Hand-over after the visit to a maker of construction-set parts

They sell a building system on an 8 mm grid: 4.9 mm round holes and 4.8 mm cross axles. They want a flagship set for hobbyists: a tabletop robot that solves a Rubik's cube. It will stand in shops and clubs, where people walk up with their own cube.

What they need:
- 50,000 sets a year.
- It takes ordinary, unmodified cubes of 55 to 57 mm and up to 100 g, dropped in by hand. A stiff cube needs 0.2 N·m to turn a layer.
- It reads all six faces itself and finishes within three minutes. It should notice that a cube is there and show what it is doing.
- Parked, it fits a shelf bay 450 mm wide, 400 mm deep and 350 mm high.
- At most 1.5 kg with cells and cube, so that a child can carry it.
- 9 V from household cells. No mains lead.
- Their software runs on a BeagleBone Black: 86.4 x 54.6 mm, two 46-pin headers, and a mini-USB socket hanging 4 mm under one end that must stay usable.
- Fingers will get in the way. One press must stop all motion, and a jammed arm must not overheat the wiring.
- Indoor use on a smooth table, dry, at room temperature.
- It should have the air of a creature, and be soft where it sticks up.
- The buyer builds it with ordinary hand tools and can reuse the pieces, so it should stay on their grid wherever it can.

They run their own tool room and moulding halls, with presses, machining, casting, sheet work, printing for samples and an assembly floor. Outside firms supply them with electronics, motors, fasteners, springs, castings, rubber and textiles.

**Design reasoning**

**What the cube asks for**

The worst cube weighs 100 g, measures 57 mm and needs 0.2 N·m per layer. The smallest is 55 mm and rattles. The robot must turn one layer while it holds the other two, bring any face down, and read 54 tiles. Positions below are from the cradle's axis, with z = 0 on the table.

**1. Roll the cube instead of gripping it**

Six motors on the six centres need a modified cube, which the brief rules out. Two grippers at right angles each need a turning and a clamping drive: four motors before anything reads colours. I choose a turning cradle, an arm that rolls the cube or holds its upper layers, and a swinging colour sensor. That makes three motors.

**2. A pocket for 55 to 57 mm**

- The pocket is 57.5 mm wide, with an upright land 2.5 mm high and ramps above it. The guides are acetal, so the cube slides in.
- A 55 mm cube turns about 3.3° before the 44 mm side guides drive it (1.25 mm over 22 mm). The software has to overshoot and return.
- The upper layers' corners sweep a radius of 28.5 x √2 = 40.3 mm, over the cradle's rim. The rim rollers therefore top out 16.2 mm above the cube's underside, 2.1 mm below the first seam of a 55 mm cube.

**3. Turning a stiff layer**

A large motor gives 0.2 N·m running and 0.4 stalled. Driving directly, it would have no reserve. A 12-tooth pinion on a 36-tooth wheel gives 0.2 x 3 x 0.92 = 0.55 N·m at about 165°/s, half its free speed.

At stall the pinion's teeth see 0.4 / 0.006 = 67 N. An axle held only in the spine beams would bend, so a thin beam bears both shafts right under the gears. The overhang is 4.1 mm, and the bending stress is 71 N x 4.1 mm / 7.5 mm³ = 39 MPa. The stall also twists the axle: 0.4 N·m x 1.8 mm / 15 mm⁴ = 48 MPa of shear, and acetal yields near 40. Before release this motor's current limit must come down, or the axle must be steel.

**4. An arm that presses and also pulls**

An arm on a fixed pivot beside the cradle has its head nearly level with that pivot, so the head moves up and down. It can press, but it can't draw the cube over the rim. I make the arm the coupler of a four-bar linkage: crank 42.9 mm, arm 88.4 mm between pins, rocker 59 mm. The crank moves the arm's tail through up to 86 mm.

The rocker stands on lift links that are hinged to the frame and fall back on a rest, so the head rides up as the cube tips. Going out, the catch pulls the cube onto the roller. Coming back, the pusher shoves it into the pocket on its new face.

On the grid, the head's sides would leave 56.2 mm between them and jam on a 57 mm cube. Shims of 0.8 mm move each rail out and leave 57.8 mm.

Lifting the whole arm (about 0.15 kg, estimated) and the cube on the crank takes 0.25 x 9.81 x 0.043 = 0.11 N·m. The motor gives 0.2.

**5. Reading tiles without blocking the arm**

The sensor's lens must stand 12 to 16 mm above the tiles, where the arm's head also works, so it can't be fixed there. A straight slide needs guides that the building system lacks. Two pairs of 96 mm links carry the sensor in and out on plain pins.

It reads the centre tile, then stands 22 mm off centre while the cradle turns once. That circle crosses all eight outer tiles.

A head of about 0.1 kg on level links needs 0.1 x 9.81 x 0.096 = 0.094 N·m. Through the rod pin at 40 mm and the 16 mm crank that is 0.04 N·m, or 0.08 with the rod at 30° to the link. A small planetary motor with 3:1 bevel gears gives 0.22.

**6. The large motor's gear train**

A size 130 motor stalls at 12 mN·m. Five gears and a pinion give 46:1, so 0.55 N·m before losses and 0.4 after. Three of the gears are copies of one stepped piece. The last two meshes are 5.7 mm wide: 0.4 / 0.0084 = 48 N, about 30 MPa at the tooth root. Gears turn on 2 mm steel pins and the output in moulded bores; their wear in a shop's daily use is to be tested.

**7. Cells, jams and the stop**

Six D cells alone weigh about 0.8 kg and would break the mass limit. Six AA cells weigh 6 x 23 = 138 g. Fresh ones sag under a stalled motor to about four fifths of its 9 V torque, which still leaves 0.88 N·m at the cradle.

The bridges limit current to 1.25 A (0.6 A for the scan motor), and a 2.5 A resettable fuse sits on the last cell's contact. A large motor stalls below both limits, so the program stops a drive whose encoder stands still for 0.3 s when it is told to turn. That lets in 9 V x 1.2 A x 0.3 s = 3.2 J, which warms a 25 g motor by less than 1 K. Except at the homing stops, the program then waits for the start key.

A small key that works only while it is pressed would leave the rest to the program. The stop is therefore a red button, 24 mm across, that latches. It opens the bridges' sleep line, which a resistor then pulls low, so they stay asleep without the program. Once it is released, the program waits for the start key. The box's switch cuts everything.

The button stands right of the display, 6 mm ahead of the front feet's contact, and its front edge 18 mm. A press of 20 N there tips with 0.37 N·m, against roughly 0.7 from the robot's weight (estimated, without a cube). The cap reaches 35 mm out from the board's spacers; with 40 mm of its width bearing, the board sees 20 N x 35 mm / 17 mm³ = 41 MPa, and FR4 stands over 300.

**8. Computer, boards and cables**

The computer stands on 20 mm standoffs on a bent aluminium carrier. Its mini-USB socket then clears the carrier's side flange by 3.1 mm. The expansion board plugs into both headers and carries the display and the stop button. Five six-wire cables run pin for pin. The colour sensor's cable arches over its linkage with slack. An infrared sensor on the mast looks for the cube.

**9. Standing and looking alive**

Four wheels lying flat make rubber feet, 168 x 160 mm apart. The tilt motor's axis is 52 mm outside the left feet's contact. About 0.3 kg there tips with 0.15 N·m, against roughly 1 N·m from the rest. Curved trims and soft TPE horns and blades make the face.

**Making it, at 50,000 sets**

- Beams, blocks, frames and most shells: injection-moulded ABS. The lens and the infrared sensor's housing and window are polycarbonate. Beams part on their middle plane and are cored between holes. Slides form the holes that run across the pull.
- Pins, axles and most gears: moulded acetal. The small pinions are PA6 and the idler is glass-filled.
- Tyres: moulded natural rubber.
- Horns and blades: moulded TPE.
- Carrier: pierced and blanked 5052 sheet, four flanges bent.
- Cell contacts: blanked brass, nickel plated. Springs: coiled wire.
- Boards: etched and soldered FR4.
- Bought: motors, computer, display, connectors, fuses, switch, stop button, screws, steel pins, cells.

**Assembly and service**

1. At the factory, close the motors and sensors, solder the boards and battery contacts, and press the nuts and standoffs into the carrier.
2. Build the spine with the tilt stand and cradle motor; fit spindle, thin beam and pinion.
3. Add legs, feet and rear tie, then the cradle with its wheel.
4. Add the tilt arm, mast and scan tower.
5. Slide in the board stack and set the battery box on its shelf.
6. Plug in the cables. Motor plugs go in over the display, which is awkward.
7. Home both arms against their stops and jog the cradle square with two keys.

The battery lid pulls off by hand. The motors and the colour sensor open with screws, the large motors only once their front hub is pulled off; the infrared sensor is welded shut.

**Check against the brief**

The model lacks five things that are called for below: the arm brake, the thermal cut-outs, a soft cover for the arm's head, soft tubes under the blades and a home sensor for the cradle.

- Cubes of 55 to 57 mm: they fit the 57.5 mm pocket and the 57.8 mm head. The roll depends on friction and is to be tested with slick and worn cubes.
- 0.2 N·m per layer: met by the drive, 0.55 N·m running. The head's hold on a loose 55 mm cube is to be tested.
- Three minutes: to be tested. Reading takes 6 x 3.3 s plus five rolls of 2.5 s, 32 s. Twenty turns at about 5 s make 100 s.
- Shelf bay: met, about 390 x 315 x 308 mm parked, cable loops included, in 450 x 400 x 350. The arm sweeps further left when it works.
- 1.5 kg: met on an estimate of 1.15 kg, to be weighed.
- 9 V household cells: met, 6 x 1.5 V.
- Computer: met; its four holes and both 46-pin headers are used. Its USB socket: met for plugs up to 11.6 mm thick; cables with a thicker grip don't fit. On 18 mm standoffs the leg's top would lie 3.8 mm below the socket's middle and leave room for only 7.6 mm; 20 mm standoffs make it 2 x (3.8 + 2) = 11.6 mm. They lengthen the cables to the boards by 2 mm at most, which the drawn routes include.
- Cube detection and display: fitted; detection is to be tested. The infrared eyes' middle looks 1 to 3 mm over the cube's top; if they miss it, the sensor must sit lower.
- Reading all six faces: the sensor's path covers every tile; telling the colours apart is to be tested.
- Cube of 100 g: the weight takes an estimated 0.11 of the tilt motor's 0.2 N·m; friction comes on top and is to be tested.
- 50,000 a year: not shown. The pieces come from moulds, dies and suppliers, but cavities, cycle times and assembly hours have to be worked out.
- A creature, soft on top: partly missed. The tallest pieces are soft blades, and the four horns below them are of the same TPE, since hard ones would meet a hand that bends the blades aside; whether they hold on their pins is to be tested. The tilt arm's head stands 240 mm high when parked and is hard ABS. A soft cover that clears the cube has to be worked out for it. The red connectors and bushes that carry the blades are hard ABS too and reach 236 mm; before release soft tubes must be drawn over them.
- One-press stop: partly missed. One press on the large button cuts every drive, and it latches. Nothing brakes the arms; whether a raised arm then sinks is to be tested. If it does, that arm needs a brake before release that holds its weight without current but yields to a hand, so that no finger stays caught; its kind and its place have to be worked out. Pinching is open too: the stalled cradle pushes with 1.1 N·m / 0.04 m = 28 N at the cube's corner. A safe force for each drive must be settled, and its current limit set to it.
- Jammed arm: partly missed; heating is to be tested. A large motor stalls at 1.2 A, below the bridges' limit and the fuse, so neither cuts it off. The program does, but nothing steps in if it hangs. Before release a thermal cut-out on each motor must back it up; its rating and its room in the shells are to be worked out.
- Grid and reuse: mostly met. Guides, pusher, shims and head beams are special pieces.
- Hand tools: met; pins push in by hand, and the screws take a hex key or a screwdriver.
- Indoor use on a smooth table: it stands on rubber feet, whose grip is to be tested. It has no seals and must stay dry.
- Squaring the cradle: open. The cradle has no home sensor, so the user squares it at each start. It needs one before release, unless the set's maker accepts that, which is still to be settled with them.

design.py (build123d, millimetres) builds the pieces and their assembly, and ends with product, the parts list, where each made piece names the folder of its shop programs. Part 1 of 4:

FILE: design.py
import math
from collections import namedtuple
from contextlib import contextmanager
from functools import cache
from itertools import combinations

from build123d import *


# ---------------------------------------------------------------- the kit's sizes
PITCH = 8
THICK = 7.8
WIDE = 7.6
HOLE, HOLE_LEAD = 4.9, 0.1
THIN = 3.8  # a half-thick beam
COUNTERBORE = 5.7
LAND = 3  # from the middle of a hole to the floor of its counterbore
AXLE, AXLE_RIB = 4.8, 1.8
AXLE_PRESS, BUSH_PRESS, RIB_PLAY = 0.04, 0.05, 0.05  # a push fit on the four ribs, twice the 0.02 that a kit mould holds
AXLE_HEAD, AXLE_HEAD_THICK = 6, 0.9
RECESS, RECESS_WEB = (2.1, 2.6, 1.1), 1.8  # base, and how far base and apex lie off the middle
DRAFT = 0.6
SHUT_OFF = 3  # the lean of an opening's edge where the mould's halves shut on each other
RIB_ROOT = 0.5  # the radius at a rib's root
LEAD_IN = 0.3
BEND = math.degrees(math.atan2(4, 3))  # the kit's 3-4-5 bend
FRICTION_SHANK, SMOOTH_SHANK = 4.8, 4.7
PIN_LIP, PIN_COLLAR, PIN_BORE, PIN_SLOT, PIN_ROOT, STUD = 5.5, 5.5, 3, 1.5, 1.4, 2.5  # lip and collar turn 0.2 free in the counterbore
PIN_RIBS, PIN_RIB_FLATS, PIN_RIB_LENGTH = 4.98, 4, 3.2  # four friction ribs, 0.08 tight in the hole
BUSH, BUSH_WAIST = 7.3, 6.8
ROLLER = 8.2  # it stands proud of the rim, so that the cube rides on it alone
POCKET, GUIDE_LAND, GUIDE_TOP, GUIDE_RAMP, GUIDE_LENGTH = 57.5, 2.5, 8, 2.7, 44  # for cubes of 55 to 57 mm
SHIM = 0.8  # each rail of the tilt arm stands so far off the grid, and clears the pocket
SPREAD = SHIM / PITCH
WORM, WORM_ROOT, WORM_LEAD = 9.8, 6.8, 3.2
MODULE, PINION_TEETH, WHEEL_TEETH, GEAR_SHIFT, BEVEL_FACE = 1, 12, 36, 0.3, 4.5
BACKLASH, ROOT_ROUND = 0.16, 0.45  # of the module
TYRE, TYRE_WIDTH, TYRE_WALL, RIM, RIM_WIDTH, RIM_HUB = 43.2, 22, 2.8, 30.4, 20, 18
BLADE_LENGTH, BLADE_WIDTH, BLADE_THICK, BLADE_SWEEP, BLADE_STUB = 72, 12, 1.8, 12, 12
HORN_LENGTH = 21
TRIM_DEPTH, TRIM_WALL, TRIM_DRAFT = 14, 1.6, 1
TRIM_CENTRE, TRIM_RADIUS, TRIM_SPAN = (-2, -11), 28.5, (-18, 93)
PANEL_OUTLINE = [(-43, 6), (46, 6), (50, 4.4), (95, 4.4), (97, 10), (83, 24), (55, 32), (27, 32), (0, 26), (-42, 16)]
PANEL_RADIUS, PANEL_CROWN, PANEL_STANDOFF, PANEL_WALL = 62, 4, 12, 1.6
PANEL_LUG, PANEL_EYES, PANEL_SEAM = (7, 8, 9), [(30, 27), (54, 27)], 42
PANEL_EYE_FOOT = 1.5  # the inner end of an eye's boss
PANEL_RIBS, PANEL_RIB, PANEL_RIB_FOOT = [(8, -40, 52.5), (12.5, -40, 86), (17.5, -26, 84)], 1.3, 4.6  # y, from and to
PANEL_PAD = (21, 28.5, 28, 33)  # the crank's block meets it at home

X, Y, Z = Vector(1, 0, 0), Vector(0, 1, 0), Vector(0, 0, 1)
LEAN = math.tan(math.radians(DRAFT))

# A hole, pin or axle of a kit piece. For a hole in a thin piece, size is its depth; for an axle or a stud, its length.
Port = namedtuple("Port", "kind at axis turn size", defaults=(0, 0))


def polar(r, angle):
    return Vector(r * math.cos(math.radians(angle)), r * math.sin(math.radians(angle)), 0)


def heading(v):
    return math.degrees(math.atan2(v.Y, v.X))


def port(kind, x, y=0, axis=Z, turn=0):
    return Port(kind, Vector(x, y, 0) * PITCH, axis, turn)


# ---------------------------------------------------------------- shared features
def cross(d, rib):
    with BuildSketch() as sketch:
        Rectangle(d + 1, rib)
        Rectangle(rib, d + 1)
        Circle(d / 2, mode=Mode.INTERSECT)
    return sketch.sketch


def turned(points):
    """A solid of revolution about z through (r, z) points."""
    with BuildPart() as part:
        with BuildSketch(Plane.XZ):
            with BuildLine():
                Polyline(*points, close=True)
            make_face()
        revolve(axis=Axis.Z)
    return part.part


def along_x(points):
    """A solid of revolution about x through (r, x) points."""
    return Rot(0, 90, 0) * turned(points)


def both_ways(half):
    return [(r, -z) for r, z in reversed(half) if z] + list(half)


def peg(d, z0, z1):
    """A round post or core pin, d across at z1 and wider by the draft at z0."""
    return turned([(0, z0), (d / 2 + abs(z1 - z0) * LEAN, z0), (d / 2, z1), (0, z1)])


def prism(sketch, z0, z1, draft=DRAFT):
    """The sketch at z0, drawn to z1 with draft."""
    with BuildPart() as part:
        extrude(Pos(0, 0, z0) * sketch, amount=abs(z1 - z0), dir=(0, 0, math.copysign(1, z1 - z0)), taper=draft)
    return part.part


def blended(sketch, z0, z1, r):
    """A prism whose far edge is rounded."""
    with BuildPart() as part:
        add(prism(sketch, z0, z1))
        fillet(part.edges().group_by(Axis.Z)[-1 if z1 > z0 else 0], r)
    return part.part


def slab(sketch, half=THICK / 2):
    """The sketch drawn both ways from the parting plane with draft."""
    return prism(sketch, 0, half) + prism(sketch, 0, -half)


def waisted(sketch, half):
    """A through opening that has the sketch at both faces and narrows to the parting plane."""
    return prism(sketch, half, 0) + prism(sketch, -half, 0)


def hull(circles, inset=0):
    """The outline that is stretched round circles (x, y, r), listed counter-clockwise."""
    discs = [(Vector(x, y), r - inset) for x, y, r in circles]
    normals = [heading(q - p) - math.degrees(math.acos((r - s) / (q - p).length)) for (p, r), (q, s) in zip(discs, discs[1:] + discs[:1])]
    edges = []
    for k, (centre, r) in enumerate(discs):
        before, after, (following, s) = normals[k - 1], normals[k], discs[(k + 1) % len(discs)]
        middle = before + (after - before) % 360 / 2
        edges.append(Edge.make_three_point_arc(*(centre + polar(r, a) for a in (before, middle, after))))
        edges.append(Edge.make_line(centre + polar(r, after), following + polar(s, after)))
    return Face(Wire(edges))


def corners(x0, y0, x1, y1, r):
    return [(x0 + r, y0 + r, r), (x1 - r, y0 + r, r), (x1 - r, y1 - r, r), (x0 + r, y1 - r, r)]


def oblong(x0, y0, x1, y1):
    return Face(Wire.make_polygon([(x0, y0), (x1, y0), (x1, y1), (x0, y1)]))


def hole_mouth():
    """(r, z) from the end of a pin hole's land out through its counterbore."""
    r, mouth = HOLE / 2, COUNTERBORE / 2
    return [(r, LAND - HOLE_LEAD), (r + HOLE_LEAD, LAND), (mouth, LAND), (mouth + 0.02, PITCH / 2), (0, PITCH / 2)]


@cache
def pin_hole():
    """The land grips a pin's ribs, so it has no draft."""
    return turned(both_ways(hole_mouth()))


@cache
def side_hole():
    """A pin hole that one slide forms from outside, which is +z."""
    return turned([(0, -LAND - 0.3), (HOLE / 2, -LAND - 0.3), *hole_mouth()])


@cache
def axle_hole(half=PITCH / 2):
    flare = 2 * half * LEAN
    return waisted(cross(AXLE - AXLE_PRESS + flare, AXLE_RIB + RIB_PLAY + flare), half)


def seat(hole):
    """Where a port's cutter stands."""
    return Plane(hole.at, x_dir=polar(1, hole.turn) if abs(hole.axis.Z) > 0.5 else Z, z_dir=hole.axis).location


def cutters(ports):
    return [seat(p) * {"round": pin_hole, "cross": axle_hole}[p.kind]() for p in ports]


@cache
def recesses():
    """The four pockets that core out a beam between two holes."""
    base, reach, apex = RECESS
    return [prism(Face(Wire.make_polygon([(-base / 2, side * reach), (0, side * apex), (base / 2, side * reach)])), way * PITCH / 2, way * RECESS_WEB / 2) for side in (1, -1) for way in (1, -1)]


def hollows(ports):
    """A beam's holes, and its recesses where it runs straight."""
    gaps = [(a.at, b.at) for a, b in combinations(ports, 2) if (b.at - a.at).length < PITCH + SHIM + 0.01]
    straight = [(a, b) for a, b in gaps if not any((c in (a, b) or d in (a, b)) and (b - a).cross(d - c).length > 1 for c, d in gaps)]
    return cutters(ports) + [Pos((a + b) / 2) * Rot(0, 0, heading(b - a)) * recess for a, b in straight for recess in recesses()]


def strokes(*lines):
    """The outline of a flat piece: beam-wide strokes between grid points."""
    with BuildSketch() as sketch:
        for a, b in lines:
            a, b = Vector(a) * PITCH, Vector(b) * PITCH
            with Locations((a + b) / 2):
                SlotCenterToCenter((b - a).length, WIDE, rotation=heading(b - a))
    return sketch.sketch


# ---------------------------------------------------------------- beams, frames and blocks
def beam_ports(n):
    return [port("round", k) for k in range(n)]


def make_beam(n):
    with BuildPart() as part:
        add(slab(strokes(((0, 0), (n - 1, 0))) if n > 1 else Face(Wire.make_circle(WIDE / 2))))
        add(hollows(beam_ports(n)), mode=Mode.SUBTRACT)
    return part.part


def thin_ports(n):
    return [p._replace(size=THIN) for p in beam_ports(n)]


def make_thin_beam(n):
    bore = turned(both_ways([(HOLE / 2, THIN / 2 - LEAD_IN), (HOLE / 2 + LEAD_IN, THIN / 2), (0, THIN / 2)]))
    with BuildPart() as part:
        add(slab(strokes(((0, 0), (n - 1, 0))), THIN / 2))
        add([Pos(p.at) * bore for p in thin_ports(n)], mode=Mode.SUBTRACT)
    return part.part


def head_ports(n):
    """The holes from the third on, counted from the middle, stand out with the rails."""
    return [port("round", k + math.copysign(SPREAD, k) * (abs(k) > 1)) for k in range(-(n // 2), n // 2 + 1)]


def make_head_beam(n):
    reach = n // 2 + SPREAD
    with BuildPart() as part:
        add(slab(strokes(((-reach, 0), (reach, 0)))))
        add(hollows(head_ports(n)), mode=Mode.SUBTRACT)
    return part.part


def bent_ports(long, short, angle, tip):
    arm = [Vector(long - 1, 0) + polar(k, angle) for k in range(1, short)]
    return [port("cross", 0), *beam_ports(long)[1:], *(port("round", p.X, p.Y) for p in arm[:-1]), port(tip, arm[-1].X, arm[-1].Y, turn=angle)]


def make_bent_beam(long, short, angle, tip):
    knee = Vector(long - 1, 0)
    with BuildPart() as part:
        add(slab(strokes(((0, 0), knee), (knee, knee + polar(short - 1, angle)))))
        add(hollows(bent_ports(long, short, angle, tip)), mode=Mode.SUBTRACT)
    return part.part


LEG_LINE = [(0, 0), (6, 0), (9, 3), (9, 5)]


def leg_ports():
    return [*beam_ports(7), *(port("round", 9, k) for k in (3, 4, 5))]


def make_leg():
    with BuildSketch() as window:
        with Locations((Vector(LEG_LINE[1]) + Vector(LEG_LINE[2])) * PITCH / 2):
            SlotCenterToCenter(19, HOLE, rotation=45)
    with BuildPart() as part:
        add(slab(strokes(*zip(LEG_LINE, LEG_LINE[1:]))))
        add([*hollows(leg_ports()), waisted(window.sketch, PITCH / 2)], mode=Mode.SUBTRACT)
    return part.part


def tee_ports():
    return [port("round", *p) for p in ((0, -1), (0, 0), (0, 1), (1, 0), (2, 0))]


def make_tee_beam():
    with BuildPart() as part:
        add(slab(strokes(((0, -1), (0, 1)), ((0, 0), (2, 0)))))
        add(cutters(tee_ports()), mode=Mode.SUBTRACT)
    return part.part


def guide_line():
    """A side of the cube's pocket, as (distance from the cradle's axis, height over the floor's axles): an upright land, then a ramp."""
    return [(POCKET / 2, THICK / 2 - 0.1), (POCKET / 2, THICK / 2 + GUIDE_LAND), (POCKET / 2 + GUIDE_RAMP, THICK / 2 + GUIDE_TOP)]


def end_guide_ports():
    return [port("cross", 0), *beam_ports(4)[1:]]


def make_end_guide():
    foot, land, top = (Vector(r - PITCH, h) for r, h in guide_line())
    with BuildSketch() as outline:
        add(strokes(((0, 0), (3, 0))))
        with BuildLine():
            Polyline((foot.X, 1), (3 * PITCH + 2, 1), top + X * 0.9, top, land, close=True)
        make_face()
    with BuildPart() as part:
        add(slab(outline.sketch))
        add(hollows(end_guide_ports()), mode=Mode.SUBTRACT)
    return part.part


GUIDE_BACK = 4 * PITCH - 0.05


def side_guide_ports():
    return [Port("cross", Vector(x * PITCH, 0, THICK / 4), Z, size=THICK / 2) for x in (-1, 1)]


def side_guide_bores():
    return [*(Pos(p.at.X, 0) * prism(cross(AXLE + 0.04, AXLE_RIB + 0.15), 0, THICK / 2) for p in side_guide_ports()), *(Pos(k * PITCH, 0) * peg(HOLE, 0, THICK / 2) for k in (-2, 0, 2))]


def make_side_guide():
    """It lies on its back, and z looks toward the cube."""
    line = [(h, GUIDE_BACK - r) for r, h in guide_line()]
    with BuildPart() as part:
        add(prism(hull(corners(-GUIDE_LENGTH / 2, -WIDE / 2, GUIDE_LENGTH / 2, line[-1][0], 2)), 0, THICK / 2))
        with BuildSketch(Plane.YZ):
            with BuildLine():
                Polyline(*line, (line[-1][0], THICK), (line[0][0] - 0.1, THICK), close=True)
            make_face()
        extrude(amount=GUIDE_LENGTH, both=True, mode=Mode.SUBTRACT)
        add(side_guide_bores(), mode=Mode.SUBTRACT)
    return part.part


def crank_ports():
    return [port("cross", 0), port("round", 1), port("round", 2)]


def make_crank():
    with BuildPart() as part:
        add(slab(strokes(((0, 0), (2, 0)))))
        add(hollows(crank_ports()), mode=Mode.SUBTRACT)
    return part.part


PUSHER_BAR = 3.4


def pusher_ports():
    return [port("round", 0), port("round", 8 + 2 * SPREAD)]


def make_pusher():
    """The arm's cross tie, which pushes the cube back into the cradle; it is set back between its eyes"""
    eyes = [slab(Pos(p.at) * Face(Wire.make_circle(WIDE / 2))) for p in pusher_ports()]
    with BuildPart() as part:
        add([*eyes, slab(oblong(0, WIDE / 2 - PUSHER_BAR - 0.2, pusher_ports()[1].at.X, WIDE / 2 - 0.2), THICK / 2 - 0.4)])
        add(cutters(pusher_ports()), mode=Mode.SUBTRACT)
    return part.part


def frame_ports(horns):
    """5 x 7 holes; the H frame's long sides run on by two more at each end."""
    along = [1, 3, 5, *((-2, -1, 7, 8) if horns else ())]
    return [*(port("round", x, y) for x in (0, 2, 4, 6) for y in (0, 4)),
            *(port("round", x, y, way) for x in along for y, way in ((0, -Y), (4, Y))),
            *(port("round", x, y, way) for y in (1, 2, 3) for x, way in ((0, -X), (6, X)))]


def make_frame(horns):
    edge, length, width = WIDE / 2, 6 * PITCH, 4 * PITCH
    ports = frame_ports(horns)
    sideways = [p for p in ports if abs(p.axis.Z) < 0.5]
    with BuildSketch() as outline:
        if horns:
            reach = 2 * PITCH + edge
            add([oblong(-reach, y - edge, length + reach, y + edge) for y in (0, width)])
            add(oblong(-edge, 0, length + edge, width))
        else:
            add(hull(corners(-edge, -edge, length + edge, width + edge, edge)))
    mouth = edge - PITCH / 2 * LEAN
    groove = waisted(oblong(-LAND - 2, -COUNTERBORE / 2 - 0.05, HOLE_LEAD - LAND + 0.04, COUNTERBORE / 2 + 0.05), PITCH / 2)
    with BuildPart() as part:
        add(slab(outline.sketch))
        if horns:
            fillet([e for e in part.edges().filter_by(Axis.Y) if abs(e.center().X - length / 2) > length / 2 + 2 * PITCH and abs(e.center().Z) > 1], edge - 0.2)
        add(waisted(oblong(mouth, mouth, length - mouth, width - mouth), PITCH / 2), mode=Mode.SUBTRACT)
        add(cutters(p for p in ports if p not in sideways), mode=Mode.SUBTRACT)
        add([seat(p) * side_hole() for p in sideways], mode=Mode.SUBTRACT)
        # the inner counterbores are grooves that open along the pull
        add([Pos(p.at) * Rot(0, 0, heading(p.axis)) * groove for p in sideways], mode=Mode.SUBTRACT)
    return part.part


def block_ports(holes):
    """A letter a hole: o a pin hole along z, x an axle hole along y, c a pin hole along y."""
    return [port("cross" if h == "x" else "round", k, 0, Z if h == "o" else Y) for k, h in enumerate(holes)]


def make_block(holes):
    edge, length = WIDE / 2, (len(holes) - 1) * PITCH
    square = [x for x, h in ((0, holes[0]), (length, holes[-1])) if h != "o"]
    with BuildSketch() as outline:
        add(strokes(((0, 0), (len(holes) - 1, 0))) if len(square) < 2 else oblong(0, -edge, length, edge))
        for x in square:
            add(oblong(x - edge, -edge, x + edge, edge))
    with BuildPart() as part:
        add(slab(outline.sketch))
        if square:
            fillet([e for e in part.edges().filter_by(Axis.Y) if abs(e.center().Z) > 1 and any(abs(e.center().X - x) < PITCH / 2 for x in square)], edge - 0.2)
        add(cutters(block_ports(holes)), mode=Mode.SUBTRACT)
    return part.part


# ---------------------------------------------------------------- pins, axles and bushes; all lie along x
def pin_ports(units, shank):
    """The collar is at the origin; one unit lies behind it, the others ahead. Only the end units have a lip."""
    middle = "ribs" if shank == FRICTION_SHANK else "shank"
    return [Port("pin" if k in (0, units - 1) else middle, X * (k - 0.5) * PITCH, X) for k in range(units)]


def friction_ribs(x, length):
    """The four corners of a square bar, turned to size and ramped at both ends."""
    with BuildPart() as part:
        add(along_x(both_ways([(PIN_RIBS / 2, length / 2 - 0.4), (FRICTION_SHANK / 2 - 0.05, length / 2), (0, length / 2)])))
        Box(PITCH, PIN_RIB_FLATS, PIN_RIB_FLATS, mode=Mode.INTERSECT)
    return Pos(x, 0, 0) * part.part


def pin_slot(x0, x1):
    with BuildPart() as part:
        with BuildSketch():
            with Locations(((x0 + x1) / 2, 0)):
                SlotOverall(x1 - x0, PIN_SLOT)
        extrude(amount=PITCH, both=True)
    return part.part


def pin_bore(x0, x1):
    """A core pin that enters at x1."""
    return along_x([(0, x0), (PIN_BORE / 2 - abs(x1 - x0) * LEAN, x0), (PIN_BORE / 2, x1), (0, x1)])


@cache
def pin_arm(units, shank):
    """From the middle of the collar to the tip. On each prong the lip is the shank's own circle, set outward: it fades out beside the slot,
    and passes the hole when the prongs close by its height. Its back is a ramp, so that the pin pulls out whole."""
    r, rise, last = shank / 2, (PIN_LIP - shank) / 2, (units - 1) * PITCH
    collar, crest, tip = PITCH / 2 - LAND - 0.1, last + PITCH / 2 + LAND + 0.2, units * PITCH - 0.1
    lip = along_x([(0, crest - 0.5), (r - 0.5, crest - 0.5), (r, crest), (r, crest + 0.1), (r - 0.45, tip), (0, tip)])
    with BuildPart() as part:
        add(along_x([(0, 0), (PIN_COLLAR / 2, 0), (PIN_COLLAR / 2, collar), (r, collar), (r, crest + 0.05), (0, crest + 0.05)]))
        add([Pos(0, way * rise, 0) * lip for way in (1, -1)])
        if shank == FRICTION_SHANK:
            add([friction_ribs((k + 0.5) * PITCH, PIN_RIB_LENGTH) for k in range(units)])
            if units > 1:
                # a window lets the middle unit's ribs give
                add(pin_slot(PIN_ROOT, last - 0.4), mode=Mode.SUBTRACT)
        add(pin_slot(last + PIN_ROOT, tip + PIN_SLOT), mode=Mode.SUBTRACT)
    return part.part


def make_pin(units, shank):
    with BuildPart() as part:
        add([Rot(0, 0, 180) * pin_arm(1, shank), pin_arm(units - 1, shank)])
        add([pin_bore(0, -PITCH), pin_bore(0, (units - 1) * PITCH)], mode=Mode.SUBTRACT)
    return part.part


def axle_rod(x0, x1):
    """A cross axle with a lead-in at each end."""
    r = AXLE / 2
    with BuildPart() as part:
        with BuildSketch(Plane.YZ.offset(x0)):
            add(cross(AXLE, AXLE_RIB))
        extrude(amount=x1 - x0)
        add([along_x([(r - LEAD_IN - 0.1, x - way * 0.1), (r + 0.1, x - way * 0.1), (r + 0.1, x + way * (LEAD_IN + 0.1))]) for x, way in ((x0, 1), (x1, -1))], mode=Mode.SUBTRACT)
    return part.part


def axle_ports(n):
    return [Port("axle", Vector(), X, size=n * PITCH)]


def make_axle(n):
    half = n * PITCH / 2 - 0.1
    with BuildPart() as part:
        add(axle_rod(-half, half))
    return part.part


def make_stop_axle(n):
    """A head at the far end keeps it from dropping through."""
    half = n * PITCH / 2 - 0.1
    with BuildPart() as part:
        add(axle_rod(-half, half + AXLE_HEAD_THICK / 2))
        with Locations((half + AXLE_HEAD_THICK / 2, 0, 0)):
            Cylinder(AXLE_HEAD / 2, AXLE_HEAD_THICK, rotation=(0, 90, 0))
    return part.part


def make_shim():
    with BuildPart() as part:
        Cylinder(BUSH / 2, SHIM)
        Cylinder(HOLE / 2 + 0.05, SHIM, mode=Mode.SUBTRACT)
    return part.part


def axle_pin_ports():
    return [Port("axle", -X * PITCH / 2, X, size=PITCH), Port("pin", X * PITCH / 2, X)]


def make_axle_pin(shank):
    with BuildPart() as part:
        add([pin_arm(1, shank), axle_rod(0.1 - PITCH, 0.6)])
        add(pin_bore(PIN_ROOT - 0.2, PITCH), mode=Mode.SUBTRACT)
    return part.part


def stud_pin_ports():
    return [Port("ribs", -X * STUD / 2, X, size=STUD), Port("pin", X * PITCH / 2, X)]


COLLAR_FLAT = 2.3  # from the axis


def make_stud_pin():
    """Half a pin, with a ribbed stud behind its collar. The gate's scar lies on a flat of the collar, clear of the counterbore."""
    r = FRICTION_SHANK / 2
    with BuildPart() as part:
        add([pin_arm(1, FRICTION_SHANK), along_x([(0, -STUD), (r - 0.2, -STUD), (r, 0.2 - STUD), (r, 0), (0, 0)]), friction_ribs(-STUD / 2, STUD - 0.5)])
        add([pin_bore(0, -PITCH), pin_bore(0, PITCH), prism(oblong(-PITCH, -PITCH, 2 * PITCH, PITCH), COLLAR_FLAT, PITCH)], mode=Mode.SUBTRACT)
    return part.part


def axle_bore(length):
    """The cross bore of a bush or hub, along x; it grips, so it has no draft."""
    with BuildPart() as part:
        with BuildSketch(Plane.YZ):
            add(cross(AXLE - BUSH_PRESS, AXLE_RIB + RIB_PLAY))
        extrude(amount=length / 2 + 0.1, both=True)
    return part.part


def make_bush(units):
    """Half bush, bush and two-unit axle connector: a spool with a flange at each end."""
    half, flange = units * PITCH / 2 - 0.1, 1.2
    with BuildPart() as part:
        add(along_x(both_ways([(BUSH_WAIST / 2, half - flange - 0.3), (BUSH / 2, half - flange), (BUSH / 2, half - 0.2), (BUSH / 2 - 0.2, half), (0, half)])))
        add(axle_bore(2 * half), mode=Mode.SUBTRACT)
    return part.part


def make_sleeve():
    """The roller on each rim rail."""
    half = PITCH - 0.1
    with BuildPart() as part:
        add(along_x(both_ways([(HOLE / 2 + 0.05, 0), (HOLE / 2 + 0.05 + half * LEAN, half - LEAD_IN), (HOLE / 2 + 0.35, half), (ROLLER / 2 - 0.4, half), (ROLLER / 2, half - 0.4)])))
    return part.part


def make_worm():
    half = PITCH - 0.1
    crests = [(k - 1.5) * WORM_LEAD for k in range(4)]
    ribs = [p for x in crests for p in ((WORM_ROOT / 2, x - 1.1), (WORM / 2, x - 0.5), (WORM / 2, x + 0.5), (WORM_ROOT / 2, x + 1.1))]
    with BuildPart() as part:
        add(along_x([(0, -half), (WORM_ROOT / 2, -half), *ribs, (WORM_ROOT / 2, half), (0, half)]))
        add(axle_bore(2 * half), mode=Mode.SUBTRACT)
    return part.part


# ---------------------------------------------------------------- gears
def half_tooth(module, teeth, shift, r):
    """Half the angle of an involute tooth at radius r, in degrees; 20 degree pressure angle."""
    alpha = math.radians(20)
    base = module * teeth / 2 * math.cos(alpha)
    roll = math.acos(min(base / r, 1))
    thickness = math.pi / 2 + 2 * shift * math.tan(alpha) - BACKLASH / 2
    return math.degrees(thickness / teeth + math.tan(alpha) - alpha - math.tan(roll) + roll)


def tooth_radii(module, teeth, shift):
    """Root, start of the involute, and tip."""
    pitch = module * teeth / 2
    root = pitch + (shift - 1.25) * module
    return root, max(root, pitch * math.cos(math.radians(20))), pitch + (shift + 0.9) * module


def gear_face(module, teeth, shift):
    """A tooth points along x; the root of each gap is one full round."""
    root, foot, tip = tooth_radii(module, teeth, shift)
    foot = max(foot, root + ROOT_ROUND * module)
    flank = [(r, half_tooth(module, teeth, shift, r)) for r in (foot, foot + 0.4 * (tip - foot), tip)]
    edges, step, low = [], 360 / teeth, flank[0][1]
    for a in (k * step for k in range(teeth)):
        edges += [Edge.make_three_point_arc(*(polar(r, a + way * t) for r, t in flank)) for way in (-1, 1)]
        edges.append(Edge.make_line(polar(tip, a - flank[-1][1]), polar(tip, a + flank[-1][1])))
        edges.append(Edge.make_three_point_arc(polar(foot, a + low), polar(root, a + step / 2), polar(foot, a + step - low)))
    return Face(Wire.combine(edges)[0])


def toothed(module, teeth, shift, z0, z1):
    return Solid.extrude(Pos(0, 0, z0) * gear_face(module, teeth, shift), Z * (z1 - z0))


def meshed(phase, teeth, mate_teeth, toward):
    """The angle of a tooth of the mate, which lies in the direction toward."""
    return toward + 180 + 180 / mate_teeth - (phase - toward) * teeth / mate_teeth


def make_pinion():
    with BuildPart() as part:
        add(toothed(MODULE, PINION_TEETH, GEAR_SHIFT, -THICK / 2, THICK / 2))
        add(axle_hole(), mode=Mode.SUBTRACT)
    return part.part


def wheel_ports():
    return [port("cross", 0), *(port("round", *p) for p in ((0, 1), (0, -1), (1, 0), (-1, 0)))]


WHEEL_ROOT, WHEEL_RIM = tooth_radii(MODULE, WHEEL_TEETH, -GEAR_SHIFT)[0], 2.2


def make_wheel():
    web, rim = 1.1, WHEEL_ROOT - WHEEL_RIM
    with BuildPart() as part:
        add(toothed(MODULE, WHEEL_TEETH, -GEAR_SHIFT, -THICK / 2, THICK / 2))
        add([peg(2 * rim, way * PITCH / 2, way * web) for way in (1, -1)], mode=Mode.SUBTRACT)
        add([slab(strokes(((-1, 0), (1, 0)), ((0, -1), (0, 1))))])
        add(cutters(wheel_ports()), mode=Mode.SUBTRACT)
    return part.part


def bevel_gaps(teeth, mate_teeth, shift):
    """The tooth gaps of a straight bevel gear whose apex is the origin and which lies below it; a tooth points along x."""
    cone = math.atan2(teeth, mate_teeth)
    virtual = teeth / math.cos(cone)
    root, foot, tip = tooth_radii(MODULE, virtual, shift)
    heel, outward = Vector(teeth, 0, -mate_teeth) * MODULE / 2, Vector(math.cos(cone), 0, math.sin(cone))
    centre = heel - outward * MODULE * virtual / 2

    def point(r, way):
        spread = math.radians(180 / virtual - half_tooth(MODULE, virtual, shift, r)) * r
        on_cone = centre + outward * r
        return polar(on_cone.X, way * math.degrees(spread / on_cone.X)) + Z * on_cone.Z

    radii = sorted({root, *(foot + (tip + 0.05 - foot) * k / 4 for k in range(5))})
    flanks = [[point(r, way) for r in radii] for way in (1, -1)]
    rim = [*flanks[0], flanks[0][-1] + outward, flanks[1][-1] + outward, *reversed(flanks[1])]
    axis, reach = heel.normalized(), heel.length
    ends = [Wire.make_polygon([p * (depth / p.dot(axis)) for p in rim]) for depth in (reach + 2.5, reach - BEVEL_FACE - 1.5)]
    gap = Solid.make_loft(ends, ruled=True)
    return [Rot(0, 0, (k + 0.5) * 360 / teeth) * gap for k in range(teeth)], centre + outward * tip


BEVEL_PINION_BACK, BEVEL_WHEEL_BACK, BEVEL_WHEEL_HUB = 19.4, 9.2, 11.9
SCAN_ANGLE = 20  # of the scan crank, parked
SCAN_HOME, HOME_LUG, HOME_RADIUS = -40, 3.6, 2 * PITCH  # so far back a lug on the wheel meets the stud below it


def make_bevel_pinion():
    gaps, tip = bevel_gaps(PINION_TEETH, WHEEL_TEETH, GEAR_SHIFT)
    toe = tip * (1 - BEVEL_FACE / tip.length)
    with BuildPart() as part:
        add(turned([(0, -BEVEL_PINION_BACK), (tip.X + 0.03, -BEVEL_PINION_BACK), (tip.X, tip.Z), (toe.X, toe.Z), (0, toe.Z)]))
        add(gaps, mode=Mode.SUBTRACT)
        add(Pos(0, 0, (toe.Z - BEVEL_PINION_BACK) / 2) * axle_hole(), mode=Mode.SUBTRACT)
    return part.part


def make_bevel_wheel():
    gaps, tip = bevel_gaps(WHEEL_TEETH, PINION_TEETH, -GEAR_SHIFT)
    toe, web = tip * (1 - BEVEL_FACE / tip.length), 2 - BEVEL_WHEEL_BACK
    with BuildPart() as part:
        add(turned([(0, -BEVEL_WHEEL_HUB), (3.8, -BEVEL_WHEEL_HUB), (3.9, -BEVEL_WHEEL_BACK), (tip.X + 0.06, -BEVEL_WHEEL_BACK), (tip.X, tip.Z), (toe.X, toe.Z),
                    (toe.X - 0.6, web), (3.9, web), (3.8, THICK - BEVEL_WHEEL_HUB), (0, THICK - BEVEL_WHEEL_HUB)]))
        add(gaps, mode=Mode.SUBTRACT)
        apart = 2 * math.degrees(math.asin((HOME_LUG + FRICTION_SHANK) / 4 / HOME_RADIUS))
        add(Pos(polar(HOME_RADIUS, SCAN_HOME - SCAN_ANGLE - 90 - apart)) * peg(HOME_LUG - 0.04, 0.1 - BEVEL_WHEEL_BACK, -BEVEL_WHEEL_BACK - STUD))
        add(Pos(0, 0, THICK / 2 - BEVEL_WHEEL_HUB) * axle_hole(), mode=Mode.SUBTRACT)
    return part.part


# ---------------------------------------------------------------- feet
def make_rim():
    r, half, band, wall = RIM / 2, RIM_WIDTH / 2, TYRE_WIDTH / 2 - TYRE_WALL - 0.1, 1.6
    hub, web = RIM_HUB / 2, 0.9
    with BuildPart() as part:
        add(turned(both_ways([(r + 0.7, 0), (r + 0.6, band - 0.3), (r + 0.3, band), (r, band), (r - 0.1, half), (r - wall + 0.3, half), (r - wall + 0.15, web),
                              (3.9, web), (3.8, hub), (0, hub)])))
        fillet([e for e in part.edges().filter_by(GeomType.CIRCLE) if abs(abs(e.center().Z) - web) < 0.01], web)
        for angle in (0, 60, 120):
            add(Rot(0, 0, angle) * slab(oblong(1 - r, -0.65, r - 1, 0.65), band - 2))
        add(axle_hole(hub + 0.1), mode=Mode.SUBTRACT)
    return part.part


def make_tyre():
    r, half, bead = TYRE / 2, TYRE_WIDTH / 2, RIM / 2 - 0.02
    tread = [(r - 0.5, 0), (r - 0.5, 0.4), (r, 0.6), (r, 4.4), (r - 0.5, 4.6), (r - 0.5, 5.4), (r, 5.6)]
    with BuildPart() as part:
        add(turned(both_ways([*tread, (r, half), (bead, half), (bead, half - TYRE_WALL), (r - TYRE_WALL, half - TYRE_WALL)])))
        fillet([e for e in part.edges() if abs(abs(e.center().Z) - half) < 0.01 and e.length > math.pi * (TYRE - 1)], 2)
        with Locations((0, 0, half), (0, 0, -half)):
            with PolarLocations(r, 24):
                Box(2, 1.2, 7, mode=Mode.SUBTRACT)
    return part.part


# ---------------------------------------------------------------- panels and ornaments
def panel_ports():
    return [port("round", s, 1, Y) for s in PANEL_LUG]


def panel_barrel(inset):
    """The panel's skin is part of a cylinder along the arm."""
    with BuildPart() as part:
        with Locations((0, PANEL_CROWN, PANEL_STANDOFF - PANEL_RADIUS)):
            Cylinder(PANEL_RADIUS - inset, 400, rotation=(0, 90, 0))
    return part.part


def panel_eyes():
    return [Pos(*p) * turned([(0, PANEL_EYE_FOOT), (HOLE / 2, PANEL_EYE_FOOT), (HOLE / 2 + 0.06, 5), (COUNTERBORE / 2 + 0.1, 5), (COUNTERBORE / 2 + 0.2, PANEL_STANDOFF), (0, PANEL_STANDOFF)]) for p in PANEL_EYES]


def make_panel():
    """x along the arm from the crank pin, y up from the rail, z outward."""
    first, last, edge = PANEL_LUG[0] * PITCH - WIDE / 2, PANEL_LUG[-1] * PITCH + WIDE / 2, WIDE / 2
    with BuildSketch() as outline:
        with BuildLine():
            Polyline(*PANEL_OUTLINE, close=True)
        make_face()
        fillet(outline.vertices(), 2.5)
    with BuildPart() as inside:
        # the lug that is pinned on the rail, and the webs that carry the skin
        add(slab(oblong(first, PITCH - edge + 0.3, last, PITCH + edge)))
        add([prism(oblong(x, PITCH - edge + 0.6, x + 1.4, PANEL_RIBS[1][0]), PANEL_STANDOFF, 0) for x in (first - 0.3, first + 7.1, last - 8.5, last - 1.1)])
        add([Pos(*p) * peg(8.2, PANEL_STANDOFF, PANEL_EYE_FOOT) for p in PANEL_EYES])
        add(prism(outline.sketch & oblong(*PANEL_PAD), 7, 0.5))
        add(panel_barrel(PANEL_WALL / 2), mode=Mode.INTERSECT)
    with BuildPart() as ribs:
        add([prism(oblong(x0, y - PANEL_RIB / 2, x1, y + PANEL_RIB / 2), PANEL_STANDOFF, PANEL_RIB_FOOT) for y, x0, x1 in PANEL_RIBS])
        add(panel_barrel(PANEL_WALL / 2), mode=Mode.INTERSECT)
    with BuildPart() as seam:
        with Locations((PANEL_SEAM, 0, 0)):
            Box(0.6, 100, 100)
        add(panel_barrel(0.3), mode=Mode.SUBTRACT)
    groove = prism(oblong(-COUNTERBORE / 2 - 0.1, LAND - HOLE_LEAD - 0.08, COUNTERBORE / 2 + 0.1, LAND + 2), -PITCH / 2, THICK / 2)
    with BuildPart() as part:
        extrude(outline.sketch, amount=PANEL_STANDOFF + 1, dir=(0, 0, 1))
        add(panel_barrel(0), mode=Mode.INTERSECT)
        add(panel_barrel(PANEL_WALL), mode=Mode.SUBTRACT)
        add(ribs.part)
        fillet(part.edges(Select.NEW), RIB_ROOT)
        add(inside.part)
        add([seam.part, *panel_eyes()], mode=Mode.SUBTRACT)
        add([seat(p._replace(axis=-Y)) * side_hole() for p in panel_ports()], mode=Mode.SUBTRACT)
        add([Pos(p.at) * groove for p in panel_ports()], mode=Mode.SUBTRACT)
    return part.part


def make_rear_panel():
    with BuildPart() as part:
        add(make_panel().mirror(Plane.XZ))
    return part.part


def make_horn():
    with BuildPart() as part:
        add(slab(Face(Wire.make_circle(WIDE / 2))))
        add(along_x([(0, 2), (2.2, 2), (2.2, 7), (1.2, HORN_LENGTH - 0.6), (0.7, HORN_LENGTH), (0, HORN_LENGTH)]))
        add(slab(hull([(0.2, 0, WIDE / 2 - 0.3), (HORN_LENGTH - 4, 0, 0.9)]), 1.1))
        add(pin_hole(), mode=Mode.SUBTRACT)
    return part.part


def make_trim():
    """A curved fairing: two arcs that are struck from one centre."""
    centre, (start, end) = Vector(TRIM_CENTRE), TRIM_SPAN

    def arc(r, a, b):
        return Edge.make_three_point_arc(*(centre + polar(r, t) for t in (a, (a + b) / 2, b)))

    outer, inner, middle = arc(TRIM_RADIUS, start, end), arc(TRIM_RADIUS - TRIM_WALL, start, end), arc(TRIM_RADIUS - TRIM_WALL / 2, start + 40, end - 3)
    band = Face(Wire([outer, Edge.make_line(outer @ 1, inner @ 1), inner, Edge.make_line(inner @ 0, outer @ 0)]))
    web = Face(Wire([middle, *Wire.make_polygon([middle @ 1, (-2, 2), (PITCH + 2, -2), middle @ 0], close=False).edges()]))
    with BuildPart() as part:
        for way in (1, -1):
            extrude(band, amount=TRIM_DEPTH / 2, dir=(0, 0, way), taper=TRIM_DRAFT)
        extrude(web, amount=TRIM_WALL / 2, both=True)
        fillet(part.edges(Select.NEW).filter_by(Plane.XY).filter_by(lambda e: e.length > TRIM_DEPTH), TRIM_WALL / 2)
        add(slab(strokes(((0, 0), (1, 0)))))
        add(cutters(beam_ports(2)), mode=Mode.SUBTRACT)
    return part.part


def blade_ports():
    return [Port("axle", -X * BLADE_STUB / 2, X, size=BLADE_STUB)]


def make_blade():
    edge = BLADE_WIDTH / 2
    with BuildSketch() as outline:
        with BuildLine():
            tip = (BLADE_LENGTH, BLADE_SWEEP)
            ThreePointArc((1, -2.6), (BLADE_LENGTH / 2, -edge + 1), tip)
            Line(tip, (tip[0] - 1, tip[1] + 1.2))
            ThreePointArc((tip[0] - 1, tip[1] + 1.2), (BLADE_LENGTH / 2, edge - 1), (1, 2.6))
            Line((1, 2.6), (1, -2.6))
        make_face()
    with BuildPart() as part:
        extrude(outline.sketch, amount=BLADE_THICK / 2, both=True)
        add(along_x([(0, 0), (BUSH / 2, 0), (BUSH / 2, 2), (2.1, 3), (1.3, 12), (0, 12)]))
        add(axle_rod(0.1 - BLADE_STUB, 0.8))
    return part.part


# ---------------------------------------------------------------- split housings of the motors and the colour sensor
WALL, SHELL_BLEND = 1.5, 1
COVE = WALL / 2  # the radius where two walls meet
SCREW_WELL, SCREW_FLOOR, SCREW_CLEAR, SCREW_PILOT, SCREW_POST, SCREW_DEPTH = 4.6, 3.2, 2.4, 1.7, 4.5, 7.2  # for 2.2 tapping screws
WELL_CLEAR = 2.6  # the screw's hole in the floor of a well
SPIGOT, SPIGOT_PLAY = 1.5, 0.1  # each screw post stands so far into the other half and locates it
SLOT_TRAVEL = 0.5  # a slotted seat is so much longer than wide, for halves that shrink unequally
SOCKET_LENGTH, SOCKET_WIDTH, SOCKET_HEIGHT = 14, 13.2, 12.6  # 6P6C modular jack
JACK_PITCH, JACK_ROWS, JACK_PEGS, JACK_PEG_SPAN = 1.27, 9, 3.5, 10.16  # its pin rows and its pegs lie so far behind the mouth
PLUG_WIDTH, PLUG_HEIGHT, PLUG_IN, PLUG_OUT = 9.65, 6.6, 11.3, 6  # 6P6C modular plug
PCB = 1.6
TAG, TAG_DRILL, TAG_TAIL, BOARD_PEG, BOARD_PEG_DRILL = 0.4, 0.8, 1.2, 2.4, 2.5  # a part's solder tags and pegs, and their holes in a board

# Where a part's tags, from pin 1 on, and its pegs meet the board, in the part's own frame, and the way they point.
Footprint = namedtuple("Footprint", "tags way pegs", defaults=((),))
# A part on a board. The same place gives the part its seat, the board its holes and the circuit its pads.
Fitted = namedtuple("Fitted", "footprint place")

# Contact 1 lies on the latch's side in every jack, and the kit's cables run pin for pin.
JACK_CONTACTS = [((2.5 - k) * JACK_PITCH, (-1) ** k * JACK_PITCH) for k in range(6)]  # across the mouth, and the stagger of the two rows
JACK = Footprint([Vector(stagger - JACK_ROWS, y, SOCKET_HEIGHT / 2) for y, stagger in JACK_CONTACTS], Z, [Vector(-JACK_PEGS, way * JACK_PEG_SPAN / 2, SOCKET_HEIGHT / 2) for way in (1, -1)])
UPRIGHT_JACK = Footprint([Vector(-SOCKET_LENGTH, y, 4 + stagger) for y, stagger in JACK_CONTACTS], -X, [Vector(-SOCKET_LENGTH, way * JACK_PEG_SPAN / 2, -2) for way in (1, -1)])

# A half shell lies on its parting plane. room and inside are formed by the mould's core, outside by its cavity.
Half = namedtuple("Half", "part room inside outside")


def bay(circles, height, cove=COVE):
    """The room inside a tier; its cove is no larger than its upright corners."""
    return blended(hull(circles, WALL), -0.5, height - WALL, min(cove, circles[-1][2] - WALL - 0.15))


def half_shell(tiers, ribs=(), lugs=(), inside=(), outside=(), room=None, walls=()):
    """tiers: (circles of a hull, height); the room follows them unless it is given. Walls, ribs and posts stand in the room, lugs on the outside."""
    room = room or [bay(*tier) for tier in tiers]
    with BuildPart() as part:
        add([blended(hull(circles), 0, height, SHELL_BLEND) for circles, height in tiers])
        for _, level in tiers:
            # the foot of each step is rounded
            steps = [Pos(0, 0, level) * hull(circles) for circles, height in tiers if height > level + SHELL_BLEND + COVE]
            if feet := [e for e in part.edges().filter_by(Plane.XY) if any(step.is_inside(e @ 0.5) for step in steps)]:
                fillet(feet, COVE)
        add(room, mode=Mode.SUBTRACT)
        for wall in walls:
            add(wall)
            fillet(part.edges(Select.NEW), RIB_ROOT)
        if ribs or lugs:
            add([*ribs, *lugs])
        add([*inside, *outside], mode=Mode.SUBTRACT)
    return Half(part.part, room, list(inside), list(outside))


def parted(tiers, walls):
    """The bays of square tiers between cross walls (from y, to y)."""
    ends = [-math.inf, *(y for y0, y1 in walls for y in (y0 + WALL, y1 - WALL)), math.inf]
    bays = []
    for ((x0, y0, r), _, (x1, y1, _), _), height in tiers:
        spans = [(max(y0 - r, a), min(y1 + r, b)) for a, b in zip(ends[::2], ends[1::2])]
        bays += [bay(corners(x0 - r, a, x1 + r, b, r), height) for a, b in spans if b - a > 2 * r]
    return bays


def turned_over(half):
    """The rear half is the mirror image of a front half."""
    return Half(half.part.mirror(Plane.YZ), *([solid.mirror(Plane.YZ) for solid in solids] for solids in half[1:]))


def blind_seat(at, d, mouth, end, funnel, datum=None):
    """The seat of a pin or spigot, with a funnel at its mouth. With a datum it is a slot that points there, and locates only across that line."""
    def outline(width):
        if datum is None:
            return Face(Wire.make_circle(width / 2))
        with BuildSketch() as slot:
            SlotCenterToCenter(SLOT_TRAVEL, width, rotation=heading(datum - at))
        return slot.sketch

    with BuildPart() as part:
        add([prism(outline(d + 2 * funnel), mouth, mouth - 0.5, 0), prism(outline(d + 2 * funnel), mouth, mouth + funnel, 45), prism(outline(d), mouth + funnel, end, 0)])
    return Pos(at) * part.part


def screw_features(spots, wells, datum=None):
    """Ribs, inner and outer hollows for screws at (x, y, height of the shell there): a well in one half, and in the other a post whose end is a spigot."""
    r = SCREW_POST / 2
    if wells:
        recesses = [blind_seat(Vector(x, y), SCREW_POST + SPIGOT_PLAY, 0, SPIGOT, LEAD_IN, datum) for x, y, top in spots]
        well = turned([(0, SPIGOT), (WELL_CLEAR / 2, SPIGOT), (WELL_CLEAR / 2, SCREW_FLOOR), (SCREW_WELL / 2, SCREW_FLOOR), (SCREW_WELL / 2 + 0.25, 22), (0, 22)])
        return [Pos(x, y) * peg(SCREW_WELL + 2.6, top - 0.5, 0) for x, y, top in spots], recesses, [Pos(x, y) * well for x, y, top in spots]
    posts = [Pos(x, y) * turned([(0, -SPIGOT), (r - LEAD_IN, -SPIGOT), (r, LEAD_IN - SPIGOT), (r + (top + 1) * LEAN, top - 0.5), (0, top - 0.5)]) for x, y, top in spots]
    return posts, [Pos(x, y) * peg(SCREW_PILOT - 0.06, -SPIGOT - 0.5, SCREW_DEPTH) for x, y, top in spots], []


def deep_pin_hole(x, y):
    """A pin hole in the outer unit of a half shell that is one and a half units high: (inner hollow, outer hollow). It is straight only where the ribs grip."""
    waist, land = [(0, PITCH), (HOLE / 2, PITCH)], [(HOLE / 2, PIN_RIB_LENGTH / 2), *hole_mouth()[1:3]]
    return (Pos(x, y) * turned([*waist, *((r, PITCH - z) for r, z in land), (COUNTERBORE / 2 + 0.08, -0.5), (0, -0.5)]),
            Pos(x, y) * turned([*waist, *((r, PITCH + z) for r, z in land), (COUNTERBORE / 2 + 0.02, 1.6 * PITCH), (0, 1.6 * PITCH)]))


def rib(x0, y0, x1, y1, root, tip):
    return prism(oblong(x0, y0, x1, y1), root, tip)


def shut_off(x0, y0, x1, y1, height):
    """A block of the core that passes through a wall and shuts on the cavity."""
    return prism(oblong(x0, y0, x1, y1), -0.5, height, SHUT_OFF)


def plug_notch(x, y, height):
    """The opening for a plug in a wall that runs along x."""
    return shut_off(x - 5.5, y - WALL, x + 5.5, y + WALL, height)


def journal_notch(d, x, y0, y1):
    return Solid.make_cylinder(d / 2, y1 - y0, Plane((x, y0, 0), z_dir=Y))


def socket_seat(x, mouth, way, floor, front):
    """Ribs round a socket whose mouth looks along way * y. In the rear half a pad lies below it and a cheek on each side; in the front half two ribs hold its board down."""
    near, far = sorted((mouth - way * 3, mouth - way * (SOCKET_LENGTH - 3)))
    side = SOCKET_WIDTH / 2 + 0.1
    if front:
        return [rib(x + a, near, x + a + 1.2, far, floor, SOCKET_HEIGHT / 2 + PCB + 0.1) for a in (side + 0.2, -side - 1.4)]
    return [rib(x - 0.6, near, x + 0.6, far, floor, SOCKET_HEIGHT / 2 + 0.1), *(rib(x + a, near, x + a + 1.2, far, floor, 3) for a in (side, -side - 1.2))]


def jack_under(x, y, way):
    """A jack that hangs under its board, with its mouth at x, y."""
    return Fitted(JACK, Plane((x, y, -SOCKET_HEIGHT / 2), x_dir=way, z_dir=Z).location)


def lands(fitted, spots):
    """Points of a fitted part, as they lie on its board."""
    return [(p.X, p.Y) for p in ((fitted.place * Pos(spot)).position for spot in spots)]


def drillings(*parts):
    """The holes that fitted parts need in their board."""
    return [Pos(*p, -PCB) * Solid.make_cylinder(d / 2, 3 * PCB) for fitted in parts
            for spots, d in ((fitted.footprint.tags, TAG_DRILL), (fitted.footprint.pegs, BOARD_PEG_DRILL)) for p in lands(fitted, spots)]


def tails(footprint, reach=0.3):
    """A part's tags and pegs, from so far before the board to their ends behind it."""
    def upright_at(p):
        return Plane(p - footprint.way * reach, x_dir=Y if abs(footprint.way.X) > 0.5 else X, z_dir=footprint.way)

    return [*(upright_at(p) * Pos(-TAG / 2, -TAG / 2) * Solid.make_box(TAG, TAG, reach + PCB + TAG_TAIL) for p in footprint.tags),
            *(Solid.make_cylinder(BOARD_PEG / 2, reach + PCB + 0.8, upright_at(p)) for p in footprint.pegs)]


def make_socket(upright):
    """The mouth is at the origin and looks along x; the board lies on top, or behind an upright one."""
    with BuildPart() as part:
        with Locations((-SOCKET_LENGTH / 2, 0, 0)):
            Box(SOCKET_LENGTH, SOCKET_WIDTH, SOCKET_HEIGHT)
        Box(2 * PLUG_IN, PLUG_WIDTH + 0.2, PLUG_HEIGHT + 0.2, mode=Mode.SUBTRACT)
        with Locations((0, 2, -PLUG_HEIGHT / 2)):
            Box(2 * PLUG_IN + 0.1, 3.6, 3.6, mode=Mode.SUBTRACT)
        with Locations((-5, 2, -PLUG_HEIGHT / 2)):
            Box(4, 3.6, 5, mode=Mode.SUBTRACT)
        add(tails(UPRIGHT_JACK if upright else JACK))
    return part.part


def make_plug():
    """The latch is offset, as on the kit's cables."""
    low = -PLUG_HEIGHT / 2
    with BuildPart() as part:
        with Locations(((PLUG_OUT - PLUG_IN) / 2, 0, 0)):
            Box(PLUG_IN + PLUG_OUT, PLUG_WIDTH, PLUG_HEIGHT)
        with BuildSketch(Plane.XZ.offset(-2)):
            with BuildLine():
                Polyline((-PLUG_IN, low + 0.2), (-PLUG_IN, low - 1.7), (-6, low - 1.7), (-3.1, low - 2.3), (-3.1, low - 1.7), (PLUG_OUT, low - 1.7),
                         (PLUG_OUT, low - 0.9), (1.5 - PLUG_IN, low - 0.9), (1.5 - PLUG_IN, low + 0.2), close=True)
            make_face()
        extrude(amount=1.6, both=True)
    return part.part

def make_screw(d, length, head, height):
    """Tapping, pan and socket screws: the head bears on z = 0."""
    with BuildPart() as part:
        add(turned([(0, -length), (d / 2 - 0.35, -length), (d / 2, 0.4 - length), (d / 2, 0), (head / 2, 0), (head / 2, height - 0.4), (head / 2 - 0.4, height), (0, height)]))
        with BuildSketch(Plane.XY.offset(height)):
            RegularPolygon(0.48 * d, 6)
        extrude(amount=-0.55 * height, mode=Mode.SUBTRACT)
    return part.part


def make_cylinder(d, length, bore=0):
    with BuildPart() as part:
        add(turned([(bore / 2, 0), (d / 2, 0), (d / 2, length), (bore / 2, length)]))
    return part.part


def make_board(outline, holes=(), hole=0, parts=()):
    with BuildPart() as part:
        extrude(outline, amount=PCB, dir=(0, 0, 1))
        if holes:
            with Locations(*holes):
                Cylinder(hole / 2, 4 * PCB, mode=Mode.SUBTRACT)
        if parts:
            add(drillings(*parts), mode=Mode.SUBTRACT)
    return part.part


def rounded(points, r):
    with BuildSketch() as outline:
        with BuildLine():
            Polyline(*points, close=True)
        make_face()
        fillet(outline.vertices(), r)
    return outline.sketch


# ---------------------------------------------------------------- large motor: the hub is at the origin, the socket toward -y
HUB, HUB_JOURNAL, HUB_SPIGOT, HUB_FLATS, HUB_INNER, HUB_OUTER = 24, 9, 8.2, 7.2, 6.5, 11.8
ARM_TIER = [(0, 0, HUB / 2), (10.5, -40, 4.5), (31, -40, 4.5), (29, -21, 4.5)], 6.2
NECK_TIER = [(9.5, -22, 4), (9.5, -60, 4), (33, -60, 4), (33, -22, 4)], 11.7
BODY_TIER = [(9, -50, 4), (9, -86, 4), (47.5, -86, 4), (47.5, -65, 4), (34, -50, 4)], 17
COVER_TIER = [(10.5, -51.5, 3), (10.5, -84.5, 3), (46, -84.5, 3), (46, -65.5, 3), (33.5, -51.5, 3)], 19.9
PORT_X, PORT_END = 31, -100
PORT_TIER = corners(PORT_X - 10.6, PORT_END, PORT_X + 10.6, -70, 2), 9.5
SIDE_LUG, REAR_LUG, NECK_LUG = (0, -8, 3), (7, -6, 5), (5, -2, 3)  # column, first row and holes, on the grid
MOTOR_SCREWS = [(12.5, -82.5, COVER_TIER[1]), (44.8, -79, COVER_TIER[1]), (33, -22, NECK_TIER[1])]
MOTOR_VENTS = [(21 + 3 * k, -74) for k in range(5)]
# the spur train, 46 : 1, greased; the last two meshes have twice the face of the others
TRAIN_MODULE, PINION_SHIFT, WIDE_FACE, WHEEL_FACE, PINION_FACE, TRAIN_LOW, TRAIN_STEP = 0.8, 0.4, 5.7, 2.8, 6, -4.3, 4.5
SMALL_TEETH, BIG_TEETH, IDLER_TEETH, OUTPUT_TEETH = 10, 28, 26, 21
TRAIN = [(OUTPUT_TEETH, IDLER_TEETH, -61), (IDLER_TEETH, SMALL_TEETH, -62), (BIG_TEETH, SMALL_TEETH, -77), (BIG_TEETH, SMALL_TEETH, -90), (BIG_TEETH, SMALL_TEETH, -45)]
SHAFTS = [sum((polar(TRAIN_MODULE * ((a + b) / 2 + PINION_SHIFT * (b == SMALL_TEETH)), angle) for a, b, angle in TRAIN[:k + 1]), Vector()) for k in range(len(TRAIN))]
GEAR_LEVELS = [TRAIN_LOW + TRAIN_STEP * k for k in (0, 0, 1, 2)]
GEAR_PIN, GEAR_PIN_PRESS, GEAR_PIN_PLAY, GEAR_BORE, GEAR_POST, IDLER_RECESS = 2, 0.03, 0.06, 2.2, 4, (14, 2)
GEAR_PIN_LENGTHS = 10, 14, 14, 14
GEAR_PIN_FEET = [level - depth for level, depth in zip(GEAR_LEVELS, (1, 3, 3.3, 3))]
# a size 130 motor: 20 x 15 x 25, a boss of 10 x 2 behind and one of 6 x 1.6 in front, a 2 mm shaft that ends 9.5 from the face
CAN, CAN_FLATS, CAN_LENGTH, CAN_REAR_BOSS, CAN_FRONT_BOSS, ROTOR, ROTOR_REACH = 20, 15, 25, (10, 2), (6, 1.6), 2, 9.5
CAN_BACK = WALL - COVER_TIER[1] + CAN_REAR_BOSS[1]
CAN_FACE = CAN_BACK + CAN_LENGTH
CAN_SLEEVE, CAN_TURN, CAN_SLOT, CAN_SLOT_TURN = 1.6, -62, 6, -140  # one flat looks toward the light gate, the slot toward the leads' socket
ENCODER_RADIUS, ENCODER_VANES, ENCODER_HEIGHT, ENCODER_LEVEL = 11.5, 6, 7.5, CAN_FACE + CAN_FRONT_BOSS[1] + 0.2
GATE_SIZE, GATE_SLOT = (6, 4, 9.8), (2.4, 3)
LEAD_SOCKET, LEAD_PLUG_OUT, LEAD_PITCH = (5.9, 4.5, 6), 2, 2  # PH connector, two ways
MOTOR_BOARD_LEVEL, MOTOR_MOUTH = 4.75, PORT_END + WALL + 0.1
# the board keeps off the can: its far edge lies along the can's flat
MOTOR_BOARD = [(PORT_X - 8.7, PORT_END + 2), (PORT_X + 8.7, PORT_END + 2), (PORT_X + 8.7, -75.1), (28, -81.3), (16.6, -81.3), (16.6, -88.1), (PORT_X - 8.7, -88.1)]
MOTOR_BOARD_POST = 38.3, -77.6
GATE = Footprint([Vector(x, y) for x, y in ((-2, -1.3), (-2, 1.3), (2, -1.6), (2, 0), (2, 1.6))], -Z)
LEAD_PINS = Footprint([Vector(way * LEAD_PITCH / 2, 0) for way in (1, -1)], -Z)
MOTOR_JACK = jack_under(PORT_X, MOTOR_MOUTH, -Y)
MOTOR_GATE = Fitted(GATE, Pos(SHAFTS[-1] + polar(ENCODER_RADIUS - 0.45, CAN_TURN) + Z * PCB) * Rot(0, 0, CAN_TURN))
MOTOR_LEADS = Fitted(LEAD_PINS, Pos(20.3, -84.8) * Rot(180, 0, 0))


def lug_holes(lug):
    column, row, count = lug
    return [(column, row - k) for k in range(count)]


def lug_outline(lug):
    holes = lug_holes(lug)
    return strokes((holes[0], holes[-1]))


def can_outline(grow=0):
    with BuildSketch() as sketch:
        Circle(CAN / 2 + grow)
        Rectangle(CAN_FLATS + 2 * grow, 2 * CAN, rotation=CAN_TURN, mode=Mode.INTERSECT)
    return sketch.sketch


def shell_height(p):
    return next(top for (circles, top) in (COVER_TIER, NECK_TIER, ARM_TIER) if hull(circles, WALL).is_inside(p))
